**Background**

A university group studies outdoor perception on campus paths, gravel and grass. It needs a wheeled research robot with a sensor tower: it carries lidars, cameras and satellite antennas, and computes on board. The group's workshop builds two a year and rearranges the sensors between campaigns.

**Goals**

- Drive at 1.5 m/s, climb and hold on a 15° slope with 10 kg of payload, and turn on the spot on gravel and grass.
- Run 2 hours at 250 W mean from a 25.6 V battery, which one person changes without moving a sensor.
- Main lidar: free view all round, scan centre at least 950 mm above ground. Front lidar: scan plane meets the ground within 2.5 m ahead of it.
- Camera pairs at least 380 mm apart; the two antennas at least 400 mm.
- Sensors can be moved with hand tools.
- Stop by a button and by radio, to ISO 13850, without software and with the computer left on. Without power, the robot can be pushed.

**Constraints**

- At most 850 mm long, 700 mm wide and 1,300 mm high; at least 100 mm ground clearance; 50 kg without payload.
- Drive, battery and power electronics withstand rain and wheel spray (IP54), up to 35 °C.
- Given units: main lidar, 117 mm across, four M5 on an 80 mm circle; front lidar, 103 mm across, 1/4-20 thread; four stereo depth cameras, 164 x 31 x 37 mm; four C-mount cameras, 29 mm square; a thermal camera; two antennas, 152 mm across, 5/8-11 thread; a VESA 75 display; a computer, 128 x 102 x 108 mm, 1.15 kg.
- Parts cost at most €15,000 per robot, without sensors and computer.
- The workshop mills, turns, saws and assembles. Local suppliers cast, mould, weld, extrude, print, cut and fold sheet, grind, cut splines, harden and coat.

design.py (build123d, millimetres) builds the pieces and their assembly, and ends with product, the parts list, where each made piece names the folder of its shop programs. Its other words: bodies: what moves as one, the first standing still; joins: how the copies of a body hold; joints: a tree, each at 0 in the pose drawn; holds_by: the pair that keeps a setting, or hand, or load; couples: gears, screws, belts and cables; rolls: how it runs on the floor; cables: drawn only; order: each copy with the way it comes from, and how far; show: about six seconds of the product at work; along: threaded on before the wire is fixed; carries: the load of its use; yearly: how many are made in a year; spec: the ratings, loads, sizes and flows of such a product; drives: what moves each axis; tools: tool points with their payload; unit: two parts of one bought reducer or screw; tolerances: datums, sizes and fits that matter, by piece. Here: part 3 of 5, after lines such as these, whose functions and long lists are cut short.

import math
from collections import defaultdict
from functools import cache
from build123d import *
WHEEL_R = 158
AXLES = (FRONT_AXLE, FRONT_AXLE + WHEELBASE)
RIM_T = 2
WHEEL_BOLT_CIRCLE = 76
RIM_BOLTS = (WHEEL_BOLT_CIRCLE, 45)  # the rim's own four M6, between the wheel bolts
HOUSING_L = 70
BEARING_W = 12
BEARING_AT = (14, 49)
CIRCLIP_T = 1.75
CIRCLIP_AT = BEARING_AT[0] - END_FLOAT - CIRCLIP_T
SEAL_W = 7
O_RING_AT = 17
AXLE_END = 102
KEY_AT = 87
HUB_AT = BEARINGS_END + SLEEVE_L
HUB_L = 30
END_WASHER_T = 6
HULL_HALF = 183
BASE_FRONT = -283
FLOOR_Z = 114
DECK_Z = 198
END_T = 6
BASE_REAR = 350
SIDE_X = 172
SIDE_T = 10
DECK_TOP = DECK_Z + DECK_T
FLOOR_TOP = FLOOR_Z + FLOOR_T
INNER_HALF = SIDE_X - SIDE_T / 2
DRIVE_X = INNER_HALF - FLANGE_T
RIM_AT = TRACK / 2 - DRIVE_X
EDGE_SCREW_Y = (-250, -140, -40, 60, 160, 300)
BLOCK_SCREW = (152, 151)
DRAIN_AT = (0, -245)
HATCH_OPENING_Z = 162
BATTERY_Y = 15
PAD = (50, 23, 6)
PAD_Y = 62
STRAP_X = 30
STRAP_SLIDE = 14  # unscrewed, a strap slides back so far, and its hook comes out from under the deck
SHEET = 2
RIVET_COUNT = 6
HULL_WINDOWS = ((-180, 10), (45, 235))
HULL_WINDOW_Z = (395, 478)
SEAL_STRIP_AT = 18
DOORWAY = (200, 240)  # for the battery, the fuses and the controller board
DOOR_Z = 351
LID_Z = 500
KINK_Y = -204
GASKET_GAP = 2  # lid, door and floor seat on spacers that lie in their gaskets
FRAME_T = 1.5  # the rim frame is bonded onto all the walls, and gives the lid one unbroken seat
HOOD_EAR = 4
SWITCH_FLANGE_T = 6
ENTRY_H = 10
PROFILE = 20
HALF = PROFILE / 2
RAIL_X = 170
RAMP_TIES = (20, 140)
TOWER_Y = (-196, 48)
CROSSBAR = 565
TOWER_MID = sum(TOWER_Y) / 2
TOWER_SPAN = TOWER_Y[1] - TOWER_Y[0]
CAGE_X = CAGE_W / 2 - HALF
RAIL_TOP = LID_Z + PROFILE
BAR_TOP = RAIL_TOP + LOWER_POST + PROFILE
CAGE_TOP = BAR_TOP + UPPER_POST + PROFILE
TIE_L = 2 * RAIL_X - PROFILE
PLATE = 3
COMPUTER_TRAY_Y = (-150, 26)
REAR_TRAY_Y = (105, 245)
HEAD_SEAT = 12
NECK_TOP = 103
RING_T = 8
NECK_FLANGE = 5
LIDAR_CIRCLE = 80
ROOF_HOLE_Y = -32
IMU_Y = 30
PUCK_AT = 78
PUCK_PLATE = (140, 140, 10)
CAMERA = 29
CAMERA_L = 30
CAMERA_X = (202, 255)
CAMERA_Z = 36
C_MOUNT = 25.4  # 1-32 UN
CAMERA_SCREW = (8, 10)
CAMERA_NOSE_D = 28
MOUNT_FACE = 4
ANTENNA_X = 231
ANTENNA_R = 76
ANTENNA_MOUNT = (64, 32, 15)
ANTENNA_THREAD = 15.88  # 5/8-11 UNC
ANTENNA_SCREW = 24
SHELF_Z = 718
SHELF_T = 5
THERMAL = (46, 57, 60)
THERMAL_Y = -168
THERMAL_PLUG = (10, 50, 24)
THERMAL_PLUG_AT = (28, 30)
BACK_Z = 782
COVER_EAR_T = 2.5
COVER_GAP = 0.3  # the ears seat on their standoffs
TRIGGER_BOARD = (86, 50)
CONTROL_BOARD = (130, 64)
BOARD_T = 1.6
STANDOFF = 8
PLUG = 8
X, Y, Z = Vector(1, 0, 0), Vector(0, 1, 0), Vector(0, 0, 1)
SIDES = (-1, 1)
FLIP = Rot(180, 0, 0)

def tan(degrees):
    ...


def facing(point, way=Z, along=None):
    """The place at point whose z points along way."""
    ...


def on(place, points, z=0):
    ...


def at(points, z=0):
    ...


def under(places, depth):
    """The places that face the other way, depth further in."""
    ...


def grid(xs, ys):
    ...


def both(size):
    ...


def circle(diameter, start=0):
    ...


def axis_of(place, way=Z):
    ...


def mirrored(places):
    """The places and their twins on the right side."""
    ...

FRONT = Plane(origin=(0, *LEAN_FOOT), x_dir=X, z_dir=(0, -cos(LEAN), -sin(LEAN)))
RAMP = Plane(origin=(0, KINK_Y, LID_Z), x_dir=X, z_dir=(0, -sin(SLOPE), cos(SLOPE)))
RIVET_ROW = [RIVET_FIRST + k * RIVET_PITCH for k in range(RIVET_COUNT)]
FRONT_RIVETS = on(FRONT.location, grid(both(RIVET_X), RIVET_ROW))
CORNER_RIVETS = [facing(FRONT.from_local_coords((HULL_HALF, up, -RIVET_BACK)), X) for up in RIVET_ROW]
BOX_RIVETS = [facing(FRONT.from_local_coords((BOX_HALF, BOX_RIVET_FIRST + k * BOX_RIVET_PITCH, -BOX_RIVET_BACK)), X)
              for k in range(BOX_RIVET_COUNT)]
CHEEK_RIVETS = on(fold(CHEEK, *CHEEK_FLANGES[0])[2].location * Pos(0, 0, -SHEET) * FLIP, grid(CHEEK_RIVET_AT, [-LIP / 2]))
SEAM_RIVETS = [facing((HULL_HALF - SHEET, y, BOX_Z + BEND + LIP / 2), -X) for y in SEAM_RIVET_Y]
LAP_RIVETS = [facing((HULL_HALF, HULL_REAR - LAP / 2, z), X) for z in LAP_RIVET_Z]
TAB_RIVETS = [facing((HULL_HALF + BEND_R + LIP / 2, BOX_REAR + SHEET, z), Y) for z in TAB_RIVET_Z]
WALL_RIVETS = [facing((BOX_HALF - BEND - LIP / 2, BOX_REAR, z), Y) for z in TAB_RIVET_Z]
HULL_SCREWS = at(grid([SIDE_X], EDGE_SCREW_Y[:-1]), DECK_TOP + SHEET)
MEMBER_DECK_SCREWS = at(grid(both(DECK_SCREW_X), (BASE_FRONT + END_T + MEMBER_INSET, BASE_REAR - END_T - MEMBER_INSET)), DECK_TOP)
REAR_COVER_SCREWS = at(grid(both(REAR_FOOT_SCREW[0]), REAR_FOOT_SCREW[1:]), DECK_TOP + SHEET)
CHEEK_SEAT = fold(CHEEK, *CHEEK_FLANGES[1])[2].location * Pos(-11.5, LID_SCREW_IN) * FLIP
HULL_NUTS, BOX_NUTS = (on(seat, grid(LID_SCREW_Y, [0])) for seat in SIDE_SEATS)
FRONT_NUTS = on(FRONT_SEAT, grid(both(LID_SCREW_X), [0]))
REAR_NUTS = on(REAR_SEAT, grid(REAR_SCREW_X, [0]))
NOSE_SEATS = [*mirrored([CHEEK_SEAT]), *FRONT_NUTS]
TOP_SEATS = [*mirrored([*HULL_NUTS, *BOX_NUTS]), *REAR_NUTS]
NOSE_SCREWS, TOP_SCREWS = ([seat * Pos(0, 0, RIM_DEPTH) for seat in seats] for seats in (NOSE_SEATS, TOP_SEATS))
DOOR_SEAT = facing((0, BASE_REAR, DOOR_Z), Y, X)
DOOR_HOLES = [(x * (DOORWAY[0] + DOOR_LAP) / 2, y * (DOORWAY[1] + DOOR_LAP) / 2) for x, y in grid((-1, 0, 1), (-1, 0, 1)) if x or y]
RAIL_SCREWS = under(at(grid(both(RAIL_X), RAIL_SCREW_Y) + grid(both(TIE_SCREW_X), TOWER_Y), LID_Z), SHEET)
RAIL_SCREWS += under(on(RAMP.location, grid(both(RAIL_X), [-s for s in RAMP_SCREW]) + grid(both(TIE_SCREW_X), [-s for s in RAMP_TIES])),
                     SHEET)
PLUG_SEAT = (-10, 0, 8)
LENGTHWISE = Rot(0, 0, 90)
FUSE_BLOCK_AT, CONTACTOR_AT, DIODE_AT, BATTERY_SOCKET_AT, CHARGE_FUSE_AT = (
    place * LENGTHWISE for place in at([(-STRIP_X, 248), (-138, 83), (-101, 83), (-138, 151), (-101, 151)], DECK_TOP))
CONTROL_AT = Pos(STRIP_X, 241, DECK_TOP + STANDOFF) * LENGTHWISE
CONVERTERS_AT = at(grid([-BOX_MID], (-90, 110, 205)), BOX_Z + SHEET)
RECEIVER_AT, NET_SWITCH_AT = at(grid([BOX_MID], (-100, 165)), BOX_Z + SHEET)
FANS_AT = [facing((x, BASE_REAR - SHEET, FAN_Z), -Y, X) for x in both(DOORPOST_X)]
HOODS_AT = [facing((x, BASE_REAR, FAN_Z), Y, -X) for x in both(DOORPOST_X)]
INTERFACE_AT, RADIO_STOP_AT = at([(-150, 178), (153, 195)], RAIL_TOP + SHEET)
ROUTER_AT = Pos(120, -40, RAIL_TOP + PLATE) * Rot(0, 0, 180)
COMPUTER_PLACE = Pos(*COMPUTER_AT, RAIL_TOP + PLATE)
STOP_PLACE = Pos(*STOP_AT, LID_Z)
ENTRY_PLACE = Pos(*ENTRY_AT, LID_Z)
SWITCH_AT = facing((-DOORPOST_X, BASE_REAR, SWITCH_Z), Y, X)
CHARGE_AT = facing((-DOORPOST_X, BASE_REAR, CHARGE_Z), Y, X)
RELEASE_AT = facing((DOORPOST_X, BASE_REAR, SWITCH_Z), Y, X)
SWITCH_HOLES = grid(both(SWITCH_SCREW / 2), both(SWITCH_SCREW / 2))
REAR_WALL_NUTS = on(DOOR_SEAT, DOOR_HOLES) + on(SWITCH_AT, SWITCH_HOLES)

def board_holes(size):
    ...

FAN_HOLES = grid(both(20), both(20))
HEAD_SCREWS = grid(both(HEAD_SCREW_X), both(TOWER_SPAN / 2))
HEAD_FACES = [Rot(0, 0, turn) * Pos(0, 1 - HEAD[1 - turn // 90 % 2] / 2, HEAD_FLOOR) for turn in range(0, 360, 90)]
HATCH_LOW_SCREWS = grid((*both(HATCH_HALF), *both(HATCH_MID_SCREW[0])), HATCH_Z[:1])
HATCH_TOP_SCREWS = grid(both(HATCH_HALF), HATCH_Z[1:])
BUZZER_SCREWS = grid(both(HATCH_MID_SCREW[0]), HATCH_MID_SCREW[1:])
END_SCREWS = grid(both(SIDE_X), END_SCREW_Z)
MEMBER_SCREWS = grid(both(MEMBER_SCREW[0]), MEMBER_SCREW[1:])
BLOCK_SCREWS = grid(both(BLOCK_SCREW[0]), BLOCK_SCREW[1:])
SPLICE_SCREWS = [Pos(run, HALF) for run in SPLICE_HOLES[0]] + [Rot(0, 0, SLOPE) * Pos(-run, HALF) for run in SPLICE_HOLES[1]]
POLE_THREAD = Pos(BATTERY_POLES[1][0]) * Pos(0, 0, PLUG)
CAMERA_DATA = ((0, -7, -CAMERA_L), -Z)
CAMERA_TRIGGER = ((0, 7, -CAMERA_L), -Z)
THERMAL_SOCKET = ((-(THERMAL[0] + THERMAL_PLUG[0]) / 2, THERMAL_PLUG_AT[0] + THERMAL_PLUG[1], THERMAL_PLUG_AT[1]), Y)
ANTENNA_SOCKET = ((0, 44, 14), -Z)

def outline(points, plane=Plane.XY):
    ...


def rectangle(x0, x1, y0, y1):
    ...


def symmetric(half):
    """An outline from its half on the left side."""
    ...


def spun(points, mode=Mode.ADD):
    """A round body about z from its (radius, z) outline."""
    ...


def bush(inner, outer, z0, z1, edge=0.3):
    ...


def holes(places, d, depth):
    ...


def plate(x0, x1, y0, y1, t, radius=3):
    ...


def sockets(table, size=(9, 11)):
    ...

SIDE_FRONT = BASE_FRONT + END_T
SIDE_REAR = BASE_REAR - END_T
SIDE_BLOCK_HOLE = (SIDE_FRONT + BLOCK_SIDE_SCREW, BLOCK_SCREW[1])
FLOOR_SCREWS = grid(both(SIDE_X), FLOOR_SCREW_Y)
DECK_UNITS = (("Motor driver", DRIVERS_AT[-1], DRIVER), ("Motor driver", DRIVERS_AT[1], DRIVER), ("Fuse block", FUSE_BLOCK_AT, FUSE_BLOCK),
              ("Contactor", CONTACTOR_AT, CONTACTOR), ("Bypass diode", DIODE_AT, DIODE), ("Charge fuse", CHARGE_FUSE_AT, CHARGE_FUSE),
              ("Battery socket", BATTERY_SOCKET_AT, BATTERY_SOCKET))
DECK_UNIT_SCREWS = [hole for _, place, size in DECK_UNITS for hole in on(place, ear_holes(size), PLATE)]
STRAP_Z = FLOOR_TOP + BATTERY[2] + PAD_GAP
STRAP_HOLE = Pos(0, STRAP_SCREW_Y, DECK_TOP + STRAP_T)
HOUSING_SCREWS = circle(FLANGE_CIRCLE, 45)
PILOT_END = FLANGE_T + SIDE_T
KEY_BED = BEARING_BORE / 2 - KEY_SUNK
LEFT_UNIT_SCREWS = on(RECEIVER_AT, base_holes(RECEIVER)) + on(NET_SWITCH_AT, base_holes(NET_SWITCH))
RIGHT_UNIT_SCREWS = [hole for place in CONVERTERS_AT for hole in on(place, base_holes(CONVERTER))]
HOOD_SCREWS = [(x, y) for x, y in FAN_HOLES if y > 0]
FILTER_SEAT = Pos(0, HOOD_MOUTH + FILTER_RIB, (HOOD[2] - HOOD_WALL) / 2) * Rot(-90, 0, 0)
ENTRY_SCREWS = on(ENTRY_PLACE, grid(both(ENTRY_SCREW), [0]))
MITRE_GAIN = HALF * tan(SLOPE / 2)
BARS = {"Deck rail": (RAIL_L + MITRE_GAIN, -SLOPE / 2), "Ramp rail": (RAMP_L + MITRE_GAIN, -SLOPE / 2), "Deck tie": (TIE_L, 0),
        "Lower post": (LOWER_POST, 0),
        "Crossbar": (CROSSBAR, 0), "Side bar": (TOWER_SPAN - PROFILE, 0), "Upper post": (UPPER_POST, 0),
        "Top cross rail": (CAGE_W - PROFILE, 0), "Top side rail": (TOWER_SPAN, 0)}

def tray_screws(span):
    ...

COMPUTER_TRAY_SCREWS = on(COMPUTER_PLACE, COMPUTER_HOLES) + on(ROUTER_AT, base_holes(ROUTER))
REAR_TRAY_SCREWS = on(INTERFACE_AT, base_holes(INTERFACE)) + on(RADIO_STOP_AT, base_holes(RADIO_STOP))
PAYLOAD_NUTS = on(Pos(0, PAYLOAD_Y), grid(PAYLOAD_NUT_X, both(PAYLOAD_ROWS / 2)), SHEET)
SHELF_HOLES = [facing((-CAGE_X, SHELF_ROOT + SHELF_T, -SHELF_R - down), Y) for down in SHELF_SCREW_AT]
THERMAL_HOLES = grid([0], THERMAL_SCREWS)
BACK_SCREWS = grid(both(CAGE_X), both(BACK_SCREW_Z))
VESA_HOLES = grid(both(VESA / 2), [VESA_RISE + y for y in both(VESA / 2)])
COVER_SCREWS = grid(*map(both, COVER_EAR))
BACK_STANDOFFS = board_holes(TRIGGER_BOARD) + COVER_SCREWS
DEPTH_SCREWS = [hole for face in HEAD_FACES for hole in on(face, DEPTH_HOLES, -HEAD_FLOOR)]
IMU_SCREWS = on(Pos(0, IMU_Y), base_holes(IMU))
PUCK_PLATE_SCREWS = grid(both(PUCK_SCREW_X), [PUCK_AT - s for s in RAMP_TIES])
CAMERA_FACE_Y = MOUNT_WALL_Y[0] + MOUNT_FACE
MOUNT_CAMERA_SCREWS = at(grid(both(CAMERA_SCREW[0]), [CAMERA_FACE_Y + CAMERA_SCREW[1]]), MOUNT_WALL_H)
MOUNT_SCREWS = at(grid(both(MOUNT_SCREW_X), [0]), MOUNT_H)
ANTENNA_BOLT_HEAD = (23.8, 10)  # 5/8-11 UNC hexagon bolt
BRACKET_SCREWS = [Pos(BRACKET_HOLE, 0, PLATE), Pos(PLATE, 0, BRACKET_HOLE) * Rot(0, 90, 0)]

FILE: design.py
CAMERA_HOLES = [facing((x, CAMERA / 2, -CAMERA_SCREW[1]), Y) for x in both(CAMERA_SCREW[0])]


def make_camera():
    with BuildPart() as part:
        plate(*both(CAMERA / 2), *both(CAMERA / 2), -CAMERA_L, 2)
        spun(rectangle(C_MOUNT / 2, CAMERA_NOSE_D / 2, 0, MOUNT_FACE + 0.5))
        holes(CAMERA_HOLES, 3, 5)
        sockets([CAMERA_DATA, CAMERA_TRIGGER], (9, 9))
    return part.part


def lens(steps, glass):
    """A C-mount lens from the (radius, end) of its barrels, with a hollow for the front glass."""
    points, z = [(0, -4), (C_MOUNT / 2, -4), (C_MOUNT / 2, 0)], 0
    for radius, end in steps:
        points, z = [*points, (radius, z), (radius, end)], end
    with BuildPart() as part:
        spun([*points, (glass + 1, z), (glass, z - 2), (0, z - 2)])
    return part.part


LONG_LENS = ((14.5, 5), (16, 13), (15, 16), (16.5, 28), (15.5, 31), (17.5, 52))
SHORT_LENS = ((13.5, 6), (8.5, 22), (7.5, 34), (8.5, 44))


def make_lens_bezel(inner, outer):
    with BuildPart() as part:
        spun(bush(2 * inner, 2 * outer, 0, 1.2))
    return part.part


def make_lens_glass(radius):
    with BuildPart() as part:
        with BuildSketch(Plane.XZ):
            with BuildLine():
                Polyline((0, 0.2 * radius), (0, 0), (radius, 0))
                ThreePointArc((radius, 0), (radius / 2, 0.15 * radius), (0, 0.2 * radius))
            make_face()
        revolve(axis=Axis.Z)
    return part.part


THERMAL_LENS = facing((0, 0, 37), -Y, X)
THERMAL_THREAD = 30


def make_thermal_camera():
    with BuildPart() as part:
        with BuildSketch(Plane.XZ) as section:
            Rectangle(THERMAL[0], THERMAL[2], align=(Align.CENTER, Align.MIN))
            chamfer(section.vertices(), 5)
        extrude(amount=-THERMAL[1])
        holes([facing((x, 0, z), -Y) for x, z in grid(both(14), (6, THERMAL[2] - 4))], 3, 1.5)
        holes(under(at(THERMAL_HOLES), 0), 5, 8)
        holes([THERMAL_LENS], THERMAL_THREAD, 6)
    return part.part


def make_thermal_plug():
    """The angled plug on the camera's right side; it narrows toward its lead."""
    (thickness, length, height), (front, z) = THERMAL_PLUG, THERMAL_PLUG_AT
    half = [(height / 2, 0), (height / 2, length / 2), (height / 4, length)]
    with BuildPart() as part:
        extrude(outline([(front + y, z + dz) for dz, y in symmetric(half)], Plane.YZ.offset(-THERMAL[0] / 2)), thickness, dir=-X)
        chamfer(part.edges().group_by(Axis.X)[0], 1)
        sockets([THERMAL_SOCKET], (7, 7))
    return part.part


def make_thermal_lens():
    with BuildPart() as part:
        spun([(0, -5), (THERMAL_THREAD / 2, -5), (THERMAL_THREAD / 2, 0), (18, 0), (18, 6), (20, 6), (20, 16), (19, 16), (19, 19),
              (20.5, 19), (20.5, 30), (16, 30), (15, 27), (0, 27)])
    return part.part


def make_antenna_base():
    with BuildPart() as part:
        spun([(ANTENNA_THREAD / 2, 0), (17, 0), (17, 6), (38, 6.5), (58, 26), (ANTENNA_R - 3, 27), (ANTENNA_R, 30), (0, 30), (0, 18),
              (ANTENNA_THREAD / 2, 18)])
        with Locations(facing(*ANTENNA_SOCKET)):
            Cylinder(5, 2 * PLUG)
    return part.part


def make_antenna_dome():
    with BuildPart() as part:
        with BuildSketch(Plane.XZ):
            with BuildLine():
                Polyline((0, 57), (0, 30), (ANTENNA_R, 30), (ANTENNA_R, 34))
                ThreePointArc((ANTENNA_R, 34), (ANTENNA_R - 3, 39), (ANTENNA_R - 10, 43))
                ThreePointArc((ANTENNA_R - 10, 43), (34, 53.5), (0, 57))
            make_face()
        revolve(axis=Axis.Z)
    return part.part


# ---------------------------------------------------------------- where the copies stand, in the order of assembly

PLACES = defaultdict(list)
BODIES = defaultdict(list)
JOINS = []


def copies(piece, places, body=None):
    """Enters copies of a piece, and gives their names."""
    places = places if isinstance(places, list) else [places]
    names = [f"{piece}-{len(PLACES[piece]) + k + 1}" for k in range(len(places))]
    PLACES[piece] += places
    BODIES[body or "chassis"] += names
    return names


def step(names, way=None, travel=30, **words):
    return [{"put": names, **({"from": [round(v, 6) for v in way.normalized()], "travel": travel} if way else {}), **words}]


def put(piece, places, way=None, travel=30, body=None, **words):
    return step(copies(piece, places, body), way, travel, **words)


def last(piece):
    return f"{piece}-{len(PLACES[piece])}"


def fasten(piece, places, body=None, into=None, join="press"):
    """Fasteners go in along their own axes, one step for each direction."""
    ways = defaultdict(list)
    for place, name in zip(places, copies(piece, places, body)):
        ways[tuple(round(v, 6) + 0 for v in axis_of(place))].append(name)
        if into:
            JOINS.append([name, into, join])
    return [entry for way, names in ways.items() for entry in step(names, Vector(way), 25)]


def locked(screw):
    """The whole robot shakes, so every screw has a patch of thread lock."""
    return f"{screw}, thread lock"


def screw_in(screw, places, body=None):
    return fasten(locked(screw), places, body)


def group(name, steps, way, travel):
    return [{"group": name, "steps": steps}, *step([f"@{name}"], way, travel)]


def with_nuts(piece, place, seats, way=None, travel=30):
    """A panel whose clinch nuts are pressed in first."""
    steps = put(piece, place) + fasten("Clinch nut", under(seats, SHEET), into=last(piece))
    return group(last(piece).lower(), steps, way, travel) if way else steps


def stick(piece, place, onto, way=Z):
    """Self-adhesive foam, drawn at its free thickness."""
    steps = put(piece, place, way, 10)
    JOINS.append([last(piece), onto, "glue"])
    return steps


HAND = {-1: "right", 1: "left"}
DRIVES = {f"{end} {HAND[side]}": facing((side * DRIVE_X, y, WHEEL_R), X * side, Y * side) for side in SIDES
          for end, y in zip(("front", "rear"), AXLES)}
# The plugs of the front gearmotors point up, those of the rear ones forward
GEARMOTORS = {name: place * Rot(0, 0, math.copysign(90, place.position.X) * name.startswith("rear")) for name, place in DRIVES.items()}

def drive_unit(name):
    place, wheel = DRIVES[name], f"{name} wheel"
    out, station = axis_of(place), lambda z: place * Pos(0, 0, z)

    def bearing(z):
        names = copies("Bearing inner ring", station(z), wheel) + copies("Bearing outer ring", station(z))
        JOINS.append([names[0], last("Axle"), "press"])
        return step(names, out, AXLE_END - z)

    axle = put("Axle", place, body=wheel) + bearing(BEARING_AT[0])
    axle += put("Inner spacer", station(BEARING_AT[0] + BEARING_W), out, 80, wheel)
    axle += bearing(BEARING_AT[1])
    steps = put("Bearing housing", place)
    steps += put("Lip seal", station(HOUSING_L - SEAL_W), out, 10)
    steps += put("O-ring", station(O_RING_AT), in_place="opened")
    JOINS.append([last("Lip seal"), last("Bearing housing"), "press"])
    steps += group(f"{name} axle", axle, -out, 105)
    steps += put("Circlip", station(CIRCLIP_AT + CIRCLIP_T), -out, 20)
    steps += put("Seal sleeve", station(HUB_AT) * FLIP, out, 45, wheel)
    motor = [copy for piece in ("Gearhead", "Motor stator", "Brake", "Encoder") for copy in copies(piece, GEARMOTORS[name])]
    motor += copies("Gearhead output", place, wheel) + copies("Motor rotor", place, f"{name} rotor")
    order = group(f"{name} bearings", steps, -out, 100) + step(motor, -out, 30)
    return order + screw_in("Button screw M6x30", on(place, HOUSING_SCREWS, PILOT_END))


def wheel(name):
    place, body = DRIVES[name], f"{name} wheel"
    out, rim = axis_of(place), place * Pos(0, 0, RIM_AT) * Rot(0, 0, 90)
    steps = put("Hub key", place * facing((KEY_BED, 0, KEY_AT), X, Z), axis_of(place, X), 8, body)
    steps += put("Hub", place * Pos(0, 0, HUB_AT), out, 35, body)
    steps += put("End washer", place * Pos(0, 0, HUB_AT + HUB_L), out, 10, body)
    steps += screw_in("Axle screw", [place * Pos(0, 0, HUB_AT + HUB_L + END_WASHER_T)], body)
    halves = copies("Outer rim half", rim, body) + copies("Inner rim half", rim * FLIP, body)
    clamps = on(rim, circle(*RIM_BOLTS), RIM_T)
    tyre = step(halves + copies("Inner tube", rim, body) + copies("Tyre", rim, body))
    tyre += fasten("Rim bolt", clamps, body) + fasten("Rim nut", under(clamps, 2 * RIM_T), body)
    steps += group(f"{name} tyre", tyre, out, 85)
    return steps + screw_in("Wheel bolt", on(rim, circle(WHEEL_BOLT_CIRCLE), RIM_T), body)


BASE_FRONT_AT = facing((0, SIDE_FRONT, 0), -Y, X)
BASE_REAR_AT = facing((0, SIDE_REAR, 0), Y, -X)
BUZZER_AT = BASE_FRONT_AT * Pos(0, HATCH_OPENING_Z, END_T - SHEET)
BATTERY_AT = Pos(0, BATTERY_Y, FLOOR_TOP)
BATTERY_PLUG_AT = BATTERY_SOCKET_AT * Pos(PLUG_SEAT)
POLE_FUSE_AT = BATTERY_AT * POLE_THREAD


def base():
    order = put("Floor", Pos(0, 0, FLOOR_Z)) + put("Drain valve", Pos(*DRAIN_AT, FLOOR_TOP), -Z, 10)
    for place in (Pos(0, BASE_FRONT, FLOOR_TOP), Pos(0, BASE_REAR, FLOOR_TOP) * Rot(0, 0, 180)):
        order += stick("Floor gasket", place, "Floor-1")
    JOINS.append(["Floor gasket-1", "Floor gasket-2", "glue"])
    order += fasten("Floor spacer", at(FLOOR_SCREWS, FLOOR_TOP))
    for side in SIDES:
        steps = put(f"{HAND[side].title()} side plate", facing((side * (INNER_HALF + SIDE_T), 0, 0), X * -side, Y * -side))
        steps += drive_unit(f"front {HAND[side]}") + drive_unit(f"rear {HAND[side]}")
        steps += put("Corner block", Pos(side * INNER_HALF, SIDE_FRONT, BLOCK_SCREW[1]) * Rot(0, 90 - 90 * side, 0), X * -side, 10)
        steps += screw_in("Button screw M5x20", [facing((side * (INNER_HALF + SIDE_T), *SIDE_BLOCK_HOLE), X * side)])
        order += group(f"{HAND[side]} base side", steps, Z, 100)
    order += screw_in("Button screw M5x12", under(at(FLOOR_SCREWS, FLOOR_Z), 0))
    hatch = put("Hatch", BASE_FRONT_AT * Pos(0, 0, END_T - SHEET))
    hatch += put("Buzzer", BUZZER_AT, Y, 10)
    hatch += screw_in("Button screw M3x6", on(BASE_FRONT_AT, BUZZER_SCREWS, END_T))
    front = put("Base front", BASE_FRONT_AT)
    front += put("Cross member", Pos(0, SIDE_FRONT, DECK_Z), Y, 10)
    front += screw_in("Countersunk screw M5x16", on(BASE_FRONT_AT, MEMBER_SCREWS, END_T))
    front += group("hatch", hatch, -Y, 30)
    front += screw_in("Button screw M4x6", on(BASE_FRONT_AT, HATCH_LOW_SCREWS, END_T))
    front += screw_in("Button screw M3x5", on(BASE_FRONT_AT, HATCH_TOP_SCREWS, END_T))
    order += group("base front", front, -Y, 35)
    order += screw_in("Button screw M5x16", on(BASE_FRONT_AT, END_SCREWS, END_T))
    order += screw_in("Countersunk screw M5x16", on(BASE_FRONT_AT, BLOCK_SCREWS, END_T))
    rear = put("Base rear", BASE_REAR_AT)
    rear += put("Cross member", Pos(0, SIDE_REAR, DECK_Z) * Rot(0, 0, 180), -Y, 10)
    rear += screw_in("Button screw M5x16", on(BASE_REAR_AT, MEMBER_SCREWS, END_T))
    order += group("base rear", rear, Y, 35) + screw_in("Button screw M5x16", on(BASE_REAR_AT, END_SCREWS, END_T))
    order += put("Base deck", Pos(0, 0, DECK_Z), Z)
    order += screw_in("Countersunk screw M5x16", MEMBER_DECK_SCREWS)
    order += screw_in("Button screw M5x16", at(grid(both(SIDE_X), EDGE_SCREW_Y[-1:]), DECK_TOP))
    for piece, place, _ in DECK_UNITS:
        order += put(piece, place, Z)
    order += screw_in("Button screw M4x8", DECK_UNIT_SCREWS)
    order += fasten("Hex standoff", on(CONTROL_AT, board_holes(CONTROL_BOARD), -STANDOFF)) + put("Controller board", CONTROL_AT, Z)
    order += screw_in("Button screw M3x6", on(CONTROL_AT, board_holes(CONTROL_BOARD), BOARD_T))
    return order + stick("Seal strip", Pos(0, BASE_FRONT + SEAL_STRIP_AT, DECK_TOP), "Base deck-1")


def panel_unit(piece, place, moving=()):
    names = [*copies(piece, place), *moving]
    return step(names, axis_of(place), 50) + put("Panel nut", under([place], SHEET), -axis_of(place), 50)


def hull():
    steps = with_nuts("Front plate", Pos(), FRONT_NUTS)
    for side in SIDES:
        hand, ours = HAND[side], lambda places: [p for p in mirrored(places) if p.position.X * side > 0]
        box = with_nuts(f"{hand.title()} side box", Pos(), ours(BOX_NUTS))
        box += with_nuts(f"{hand.title()} cheek", Pos(), ours([CHEEK_SEAT]), -Y, 60)
        box += fasten("Rivet", ours(BOX_RIVETS + CHEEK_RIVETS + WALL_RIVETS))
        wall = with_nuts(f"{hand.title()} hull side", Pos(), ours(HULL_NUTS))
        for span in HULL_WINDOWS:
            wall += put("Edge trim", facing((side * (HULL_HALF - SHEET), sum(span) / 2, sum(HULL_WINDOW_Z) / 2), X * side, Y), X * -side,
                        10)
        angle = FRONT.location * Pos(side * (HULL_HALF - SHEET), sum(RIVET_ROW) / RIVET_COUNT,
                                     -SHEET) * facing((0, 0, 0), Y * -side, X * -side)
        wall += put("Corner angle", angle, X * -side)
        wall += fasten("Rivet", ours(CORNER_RIVETS))
        wall += group(f"{hand} box", box, X * side, 30)
        wall += fasten("Rivet", ours(SEAM_RIVETS + TAB_RIVETS))
        steps += group(f"{hand} flank", wall, X * side, 30)
    steps += fasten("Rivet", FRONT_RIVETS)
    rear = with_nuts("Rear cover", Pos(), REAR_NUTS + REAR_WALL_NUTS) + panel_unit("Charge socket", CHARGE_AT)
    rear += step(copies("Main switch body", SWITCH_AT) + copies("Main switch knob", SWITCH_AT, "main switch"), Y, 55)
    rear += screw_in("Button screw M5x12", on(SWITCH_AT, SWITCH_HOLES, SWITCH_FLANGE_T))
    rear += panel_unit("Brake release body", RELEASE_AT, copies("Brake release knob", RELEASE_AT, "brake release"))
    for fan, hood in zip(FANS_AT, HOODS_AT):
        rear += put("Fan", fan, -Y) + screw_in("Button screw M4x8", on(hood, [hole for hole in FAN_HOLES if hole not in HOOD_SCREWS]))
        cowl = put("Fan hood", hood) + put("Filter mat", hood * FILTER_SEAT, -Y)
        rear += group(last("Fan hood").lower(), cowl, Y, 20) + screw_in("Button screw M4x12", on(hood, HOOD_SCREWS, HOOD_EAR))
    steps += group("rear cover", rear, Y, 35) + fasten("Rivet", mirrored(LAP_RIVETS))
    for piece, place in (*zip(("19 V converter", "12 V converter", "5 V converter"), CONVERTERS_AT), ("Satellite receiver", RECEIVER_AT),
                         ("Network switch", NET_SWITCH_AT)):
        steps += put(piece, place, Z, 140)
    steps += screw_in("Button screw M4x8", under(LEFT_UNIT_SCREWS + RIGHT_UNIT_SCREWS, SHEET))
    order = group("hull", steps, Z, 100) + put(locked("Cap screw M5x20"), mirrored(HULL_SCREWS), Z, 320)
    order += put(locked("Cap screw M5x10"), REAR_COVER_SCREWS, Z, 320)
    order += put("Rim frame", Pos(), Z, 10)
    walls = [f"{hand.title()} {wall}" for hand in HAND.values() for wall in ("hull side", "side box", "cheek")]
    JOINS.extend(["Rim frame-1", f"{wall}-1", "glue"] for wall in (*walls, "Front plate", "Rear cover"))
    order += stick("Lid gasket", Pos(), "Rim frame-1")
    return order + fasten("Gasket spacer", [seat * Pos(0, 0, FRAME_T) for seat in NOSE_SEATS + TOP_SEATS])


def battery():
    """It goes in last, through the door, and so it is changed."""
    lift, out = DOOR_Z - DOORWAY[1] / 2 + 3 - FLOOR_TOP, BASE_REAR + 200
    pack = put("Battery", BATTERY_AT) + put("Pole fuse", POLE_FUSE_AT, Z, 20)
    order = [{"group": "battery", "steps": pack}, *step(["@battery"], path=[[0, 0, lift], [0, out, 0]])]
    order += put("Battery plug", BATTERY_PLUG_AT, path=[[0, 0, lift], [-BATTERY_PLUG_AT.position.X, 0, 0], [0, out, 0]])
    for x in both(STRAP_X):
        strap = put("Battery strap", Pos(x, 0))
        for y in both(PAD_Y):
            strap += stick("Battery pad", Pos(x, BATTERY_Y + y, STRAP_Z - PAD[2]) * LENGTHWISE, last("Battery strap"), -Z)
        name = last("Battery strap").lower()
        order += [{"group": name, "steps": strap}, *step([f"@{name}"], path=[[0, STRAP_SLIDE, 0], [0, 0, lift], [0, out, 0]])]
    return order + put("Thumb screw", [Pos(x, 0) * STRAP_HOLE for x in both(STRAP_X)], path=[[0, 0, lift], [0, out, 0]])


def door():
    order = stick("Door gasket", DOOR_SEAT, "Rear cover-1", Y) + fasten("Gasket spacer", on(DOOR_SEAT, DOOR_HOLES))
    return order + put("Service door", DOOR_SEAT * Pos(0, 0, GASKET_GAP), Y) + screw_in("Button screw M5x10",
                                                                                        on(DOOR_SEAT, DOOR_HOLES, GASKET_GAP + SHEET))


def bracket(point, a, b):
    return facing(point, b, a)


POSTS = [(side, y, -1 if y > TOWER_MID else 1) for side in SIDES for y in TOWER_Y]
FOOT_BRACKETS = [bracket((side * (RAIL_X - HALF), y, RAIL_TOP), X * -side, Z) for side, y, _ in POSTS]
FOOT_BRACKETS += [bracket((side * RAIL_X, TOWER_Y[1] + HALF, RAIL_TOP), Y, Z) for side in SIDES]
BAR_BRACKETS = [bracket((side * RAIL_X + way * HALF, y, BAR_TOP - PROFILE), X * way, -Z) for side, y, _ in POSTS for way in SIDES]
BAR_BRACKETS += [bracket((side * (RAIL_X - HALF), y + inward * HALF, BAR_TOP - HALF), Y * inward, X * -side) for side, y, inward in POSTS]
CAGE_BRACKETS = [bracket((side * CAGE_X + way * HALF, y, BAR_TOP), X * way, Z) for side, y, _ in POSTS for way in SIDES]
TOP_BRACKETS = [bracket((side * (CAGE_X - HALF), y, CAGE_TOP - PROFILE), X * -side, -Z) for side, y, _ in POSTS]
TOP_BRACKETS += [bracket((side * CAGE_X, y + inward * HALF, CAGE_TOP - PROFILE), Y * inward, -Z) for side, y, inward in POSTS]
SHELF_SCREWS = [Pos(0, 0, SHELF_Z) * hole for hole in SHELF_HOLES]
SPLICES = [facing((side * (RAIL_X + HALF) - PLATE * (side < 0), KINK_Y, LID_Z), X, Y) for side in SIDES]
SPLICE_PLACES = [SPLICES[1] * hole * Pos(0, 0, PLATE) for hole in SPLICE_SCREWS] + under([SPLICES[0] * hole for hole in SPLICE_SCREWS], 0)
PUCK_PLATE_AT = RAMP.location * Pos(0, -PUCK_AT, PROFILE)
PUCK_PLACE = PUCK_PLATE_AT * Pos(0, 0, PUCK_PLATE[2])
MOUNTS_AT = {side: [Pos(side * x, TOWER_Y[0], BAR_TOP) for x in CAMERA_X] for side in SIDES}
HEAD_AT = Pos(0, TOWER_MID, CAGE_TOP + PLATE)
BACK_AT = facing((0, TOWER_Y[1] + HALF + PLATE, BACK_Z), -Y, X)
TOP_LIDAR_AT = HEAD_AT * Pos(0, 0, NECK_TOP + RING_T)
TRIGGER_AT = BACK_AT * Pos(0, 0, STANDOFF)
THERMAL_AT = Pos(0, THERMAL_Y, SHELF_Z + SHELF_T)
IMU_AT = HEAD_AT * Pos(0, IMU_Y)
ANTENNA_MOUNTS = at(grid(both(ANTENNA_X), TOWER_Y[1:]), BAR_TOP)
CAMERAS_AT = {side: [mount * facing((0, CAMERA_FACE_Y, CAMERA_Z), -Y, X) for mount in mounts] for side, mounts in MOUNTS_AT.items()}
COMPUTER_TRAY_PLACES = at(tray_screws(COMPUTER_TRAY_Y), RAIL_TOP + PLATE)
REAR_TRAY_PLACES = at(tray_screws(REAR_TRAY_Y), RAIL_TOP + SHEET)
PUCK_SCREWS = on(PUCK_PLATE_AT, PUCK_PLATE_SCREWS, PLATE)
DISPLAY_PLATE_SCREWS = under(on(BACK_AT, BACK_SCREWS), 0)
MOUNT_PLACES = [mount * screw for mounts in MOUNTS_AT.values() for mount in mounts for screw in MOUNT_SCREWS]
ANTENNA_SCREWS = [screw for mount in ANTENNA_MOUNTS for screw in on(mount, grid(both(ANTENNA_SCREW), [0]), ANTENNA_MOUNT[2])]
HEAD_PLACES = on(HEAD_AT, HEAD_SCREWS, HEAD_SEAT)


def bracket_screws(brackets):
    return [place * screw for place in brackets for screw in BRACKET_SCREWS]


# Each screw that goes into a slot nut, with the thickness that it grips
SLOT_SCREWS = ((RAIL_SCREWS + REAR_TRAY_PLACES, SHEET), (SHELF_SCREWS, SHELF_T), (MOUNT_PLACES + ANTENNA_SCREWS + HEAD_PLACES, 15),
               (bracket_screws(FOOT_BRACKETS + BAR_BRACKETS + CAGE_BRACKETS + TOP_BRACKETS), PLATE),
               (SPLICE_PLACES + COMPUTER_TRAY_PLACES + PUCK_SCREWS + DISPLAY_PLATE_SCREWS, PLATE))
NUT_SEATS = [screw * Pos(0, 0, -grip) for screws, grip in SLOT_SCREWS for screw in screws]


def bar(piece, start, along, way, up=None, caps=0):
    """A profile that is loaded with its slot nuts on the bench, and then set in from way."""
    frame, length = Plane(origin=start, x_dir=up or (X if along == Z else Z), z_dir=along), BARS[piece][0]
    inside = lambda p: abs(p.X) < HALF and abs(p.Y) < HALF and 0 < p.Z < length
    seats = [facing(seat.position, axis_of(seat), along)
             for seat in NUT_SEATS if inside(frame.to_local_coords((seat * Pos(0, 0, -PLATE)).position))]
    steps = put(piece, frame.location) + put("Slot nut", seats, along, length + HALF)
    steps += fasten("End cap", [frame.location * Pos(0, 0, length), frame.location * FLIP][:caps], into=last(piece))
    return group(last(piece).lower(), steps, way, 30)


def brackets(places):
    steps = []
    for place in places:
        steps += put("Corner bracket", place, axis_of(place) + axis_of(place, X), 15)
        steps += screw_in("Button screw M5x8", bracket_screws([place]))
    return steps


def lid():
    steps = with_nuts("Lid", Pos(), ENTRY_SCREWS)
    steps += put("Cable entry", ENTRY_PLACE, Z)
    steps += screw_in("Button screw M5x16", [p * Pos(0, 0, ENTRY_H) for p in ENTRY_SCREWS])
    steps += panel_unit("Stop button body", STOP_PLACE, copies("Stop button head", STOP_PLACE, "stop button"))
    for side in SIDES:
        knee = (side * RAIL_X, KINK_Y - MITRE_GAIN, LID_Z + HALF)
        steps += bar("Deck rail", knee, Y, Z) + bar("Ramp rail", knee, -RAMP.y_dir, RAMP.z_dir, RAMP.z_dir)
    for y in TOWER_Y:
        steps += bar("Deck tie", (-TIE_L / 2, y, LID_Z + HALF), X, Z)
    for run in RAMP_TIES:
        steps += bar("Deck tie", RAMP.from_local_coords((-TIE_L / 2, -run, HALF)), X, RAMP.z_dir, RAMP.z_dir)
    steps += screw_in("Button screw M5x8", RAIL_SCREWS)
    for side, place in zip(SIDES, SPLICES):
        steps += put("Splice plate", place, X * side, 10)
    return group("lid", steps + screw_in("Cap screw M5x8", SPLICE_PLACES), Z,
                 80) + screw_in("Cap screw M5x12", NOSE_SCREWS) + screw_in("Button screw M5x12", TOP_SCREWS)


def lidar(name, place, way):
    parts = [copy for part in ("base", "window", "cap") for copy in copies(f"{name} {part}", place)]
    return step(parts + copies(f"{name} rotor", place, f"{name.lower()} rotor"), way, 30)


def camera_mount(mount, camera):
    steps = put("Camera mount", mount) + put("Camera", camera, Y, 30)
    return steps + screw_in("Button screw M3x8", [mount * screw for screw in MOUNT_CAMERA_SCREWS])


def lenses(side):
    steps = []
    for name, camera, barrels in zip(("Long lens", "Short lens"), CAMERAS_AT[side], (LONG_LENS, SHORT_LENS)):
        seat = camera * Pos(0, 0, MOUNT_FACE + 0.5)
        nose = seat * Pos(0, 0, barrels[-1][1])
        steps += step(copies(name, seat) + copies(f"{name} bezel", nose) + copies(f"{name} glass", nose * Pos(0, 0, -2)), -Y, 15)
        JOINS.extend([last(f"{name} {part}"), last(name), "glue"] for part in ("bezel", "glass"))
    return steps


def tower():
    computer = put("Computer tray", Pos(0, 0, RAIL_TOP))
    computer += put("Computer", COMPUTER_PLACE, Z)
    computer += put("Router", ROUTER_AT, Z)
    computer += screw_in("Button screw M4x8", under(COMPUTER_TRAY_SCREWS, PLATE))
    radios = with_nuts("Rear tray", Pos(0, 0, RAIL_TOP), [Pos(0, 0, RAIL_TOP) * nut for nut in PAYLOAD_NUTS])
    radios += put("Lidar interface box", INTERFACE_AT, Z)
    radios += put("Radio stop receiver", RADIO_STOP_AT, Z)
    puck = put("Lidar plate", PUCK_PLATE_AT)
    puck += lidar("Front lidar", PUCK_PLACE, RAMP.z_dir)
    puck += screw_in("Lidar screw", [PUCK_PLATE_AT * FLIP])
    order = [entry for side, y, _ in POSTS for entry in bar("Lower post", (side * RAIL_X, y, RAIL_TOP), Z, Z)] + brackets(FOOT_BRACKETS)
    order += group("computer", computer, Z, 30)
    order += group("radios", radios + screw_in("Button screw M4x8", under(REAR_TRAY_SCREWS, SHEET)), Z, 30)
    order += group("front lidar", puck, RAMP.z_dir, 30)
    order += screw_in("Button screw M5x8", COMPUTER_TRAY_PLACES + REAR_TRAY_PLACES)
    order += screw_in("Button screw M5x8", PUCK_SCREWS)
    for y in TOWER_Y:
        order += bar("Crossbar", (-CROSSBAR / 2, y, BAR_TOP - HALF), X, Z, caps=2)
    for side in SIDES:
        order += bar("Side bar", (side * RAIL_X, TOWER_Y[0] + HALF, BAR_TOP - HALF), Y, Z)
    order += brackets(BAR_BRACKETS)
    order += [entry for side, y, _ in POSTS for entry in bar("Upper post", (side * CAGE_X, y, BAR_TOP), Z, Z)] + brackets(CAGE_BRACKETS)
    for side, y in zip(SIDES, TOWER_Y):
        order += bar("Top cross rail", (side * (CAGE_X - HALF), y, CAGE_TOP - HALF), X * -side, Z, caps=1)
        order += bar("Top side rail", (side * CAGE_X, TOWER_MID - side * (TOWER_SPAN / 2 - HALF), CAGE_TOP - HALF), Y * side, Z, caps=1)
    order += brackets(TOP_BRACKETS)
    thermal = (("Thermal camera", THERMAL_AT), ("Thermal camera plug", THERMAL_AT), ("Thermal lens", THERMAL_AT * THERMAL_LENS),
               ("Thermal lens glass", THERMAL_AT * THERMAL_LENS * Pos(0, 0, 27)))
    shelf = put("Camera shelf", Pos(0, 0, SHELF_Z)) + step([copy for piece, place in thermal for copy in copies(piece, place)], Z)
    JOINS.append(["Thermal lens glass-1", "Thermal lens-1", "glue"])
    shelf += screw_in("Button screw M5x10", under(on(THERMAL_AT, THERMAL_HOLES), SHELF_T))
    order += group("thermal camera", shelf, Y, 20) + screw_in("Button screw M5x10", SHELF_SCREWS)
    back = put("Display plate", BACK_AT) + fasten("Clinch standoff", on(BACK_AT, BACK_STANDOFFS), into="Display plate-1")
    back += put("Display", BACK_AT, Y)
    back += screw_in("Button screw M4x8", on(BACK_AT, VESA_HOLES, PLATE))
    back += put("Trigger board", TRIGGER_AT, -Y)
    back += screw_in("Button screw M3x6", on(TRIGGER_AT, board_holes(TRIGGER_BOARD), BOARD_T))
    back += put("Board cover", BACK_AT * Pos(0, 0, PLATE + COVER_GAP), -Y)
    order += group("display", back + screw_in("Button screw M3x6", on(BACK_AT, COVER_SCREWS, STANDOFF + COVER_EAR_T)), Y, 40)
    order += screw_in("Button screw M5x8", DISPLAY_PLATE_SCREWS)
    for side, mount in zip(SIDES, ANTENNA_MOUNTS):
        for spot, *camera in zip(("inner", "outer"), MOUNTS_AT[side], CAMERAS_AT[side]):
            order += group(f"{HAND[side]} {spot} camera", camera_mount(*camera), Z, 30)
        bolt = mount * Pos(0, 0, ANTENNA_BOLT_HEAD[1] + 0.5) * FLIP
        order += group(f"{HAND[side]} antenna mount", put("Antenna mount", mount) + put(locked("Antenna bolt"), bolt, -Z, 35), Z, 20)
    order += screw_in("Cap screw M5x20", MOUNT_PLACES + ANTENNA_SCREWS)
    for side, mount in zip(SIDES, ANTENNA_MOUNTS):
        seat = mount * Pos(0, 0, ANTENNA_MOUNT[2])
        order += lenses(side) + step(copies("Antenna base", seat) + copies("Antenna dome", seat), Z, 25)
    return order


def head():
    steps = put("Head", HEAD_AT) + put("Lidar adapter", HEAD_AT * Pos(0, 0, NECK_TOP), Z) + lidar("Top lidar", TOP_LIDAR_AT, Z)
    steps += screw_in("Cap screw M5x20", under(on(HEAD_AT, circle(LIDAR_CIRCLE), NECK_TOP), NECK_FLANGE))
    for face in HEAD_FACES:
        steps += step(copies("Depth camera", HEAD_AT * face) + copies("Depth camera glass", HEAD_AT * face), axis_of(face, -Y), 50)
    roof = put("Roof plate", HEAD_AT)
    roof += put("Grommet", HEAD_AT * Pos(0, ROOF_HOLE_Y), Z, 10)
    roof += put("Inertial unit", IMU_AT, Z)
    roof += screw_in("Button screw M4x8", under([HEAD_AT * screw for screw in IMU_SCREWS], PLATE))
    steps += group("roof", roof, -Z, 30) + screw_in("Button screw M4x12", under([HEAD_AT * screw for screw in DEPTH_SCREWS], PLATE))
    return group("head", steps, Z, 20) + screw_in("Cap screw M5x20", HEAD_PLACES)


ORDER = base() + hull() + lid() + tower() + head() + battery() + door() + [entry for name in DRIVES for entry in wheel(name)]


# ---------------------------------------------------------------- harness

CABLE_BEND = 3.5  # radii in diameters
SLACK_BEND = 9
OVERHEAD = 454  # leads cross the battery's way only above this height, ahead of the battery or under the deck


def lead(place, socket, run=0):
    """The mouth of a socket's plug, and a point straight out from it."""
    point, way = socket
    return [(place * Pos(Vector(point) + way * (PLUG + out))).position for out in ((0, run) if run else (0,))]


def plug(place, point, shift=0):
    return (place * Pos(point[0] + shift, point[1], BOARD_T + 1)).position


def level(point, z):
    return Vector(point.X, point.Y, z)


def cable(d, *points, finish="black rubber", sweep=CABLE_BEND):
    """A cable along straight runs; each corner is rounded to sweep diameters where there is room."""
    points = [Vector(point) for point in points]
    runs = [b - a for a, b in zip(points, points[1:])]
    through = [(points[0], runs[0])]
    for point, before, after in zip(points[1:], runs, runs[1:]):
        reach = d * tan(before.get_angle(after) / 2)
        setback = max(CABLE_BEND * reach, min(sweep * reach, 0.45 * before.length, 0.45 * after.length))
        if setback > 0.5:
            through += [(point - before.normalized() * setback, before), (point + after.normalized() * setback, after)]
    through.append((points[-1], runs[-1]))
    return {"d": d, "finish": finish,
            "through": [["chassis", [round(v, 2) for v in point], [round(v, 4) for v in way.normalized()]] for point, way in through]}


def arch(d, start, end, z, *via, finish="black rubber"):
    """From one upright socket to another by way of the height z."""
    return cable(d, start, level(start, z), *((x, y, z) for x, y in via), level(end, z), end, finish=finish)


def mouths(place, ways):
    return [lead(place, way)[0] for way in ways]


def through_wall(point):
    """Where a cable to a side box turns toward the hull's window."""
    return (math.copysign(HULL_HALF - 40, point.X), point.Y)
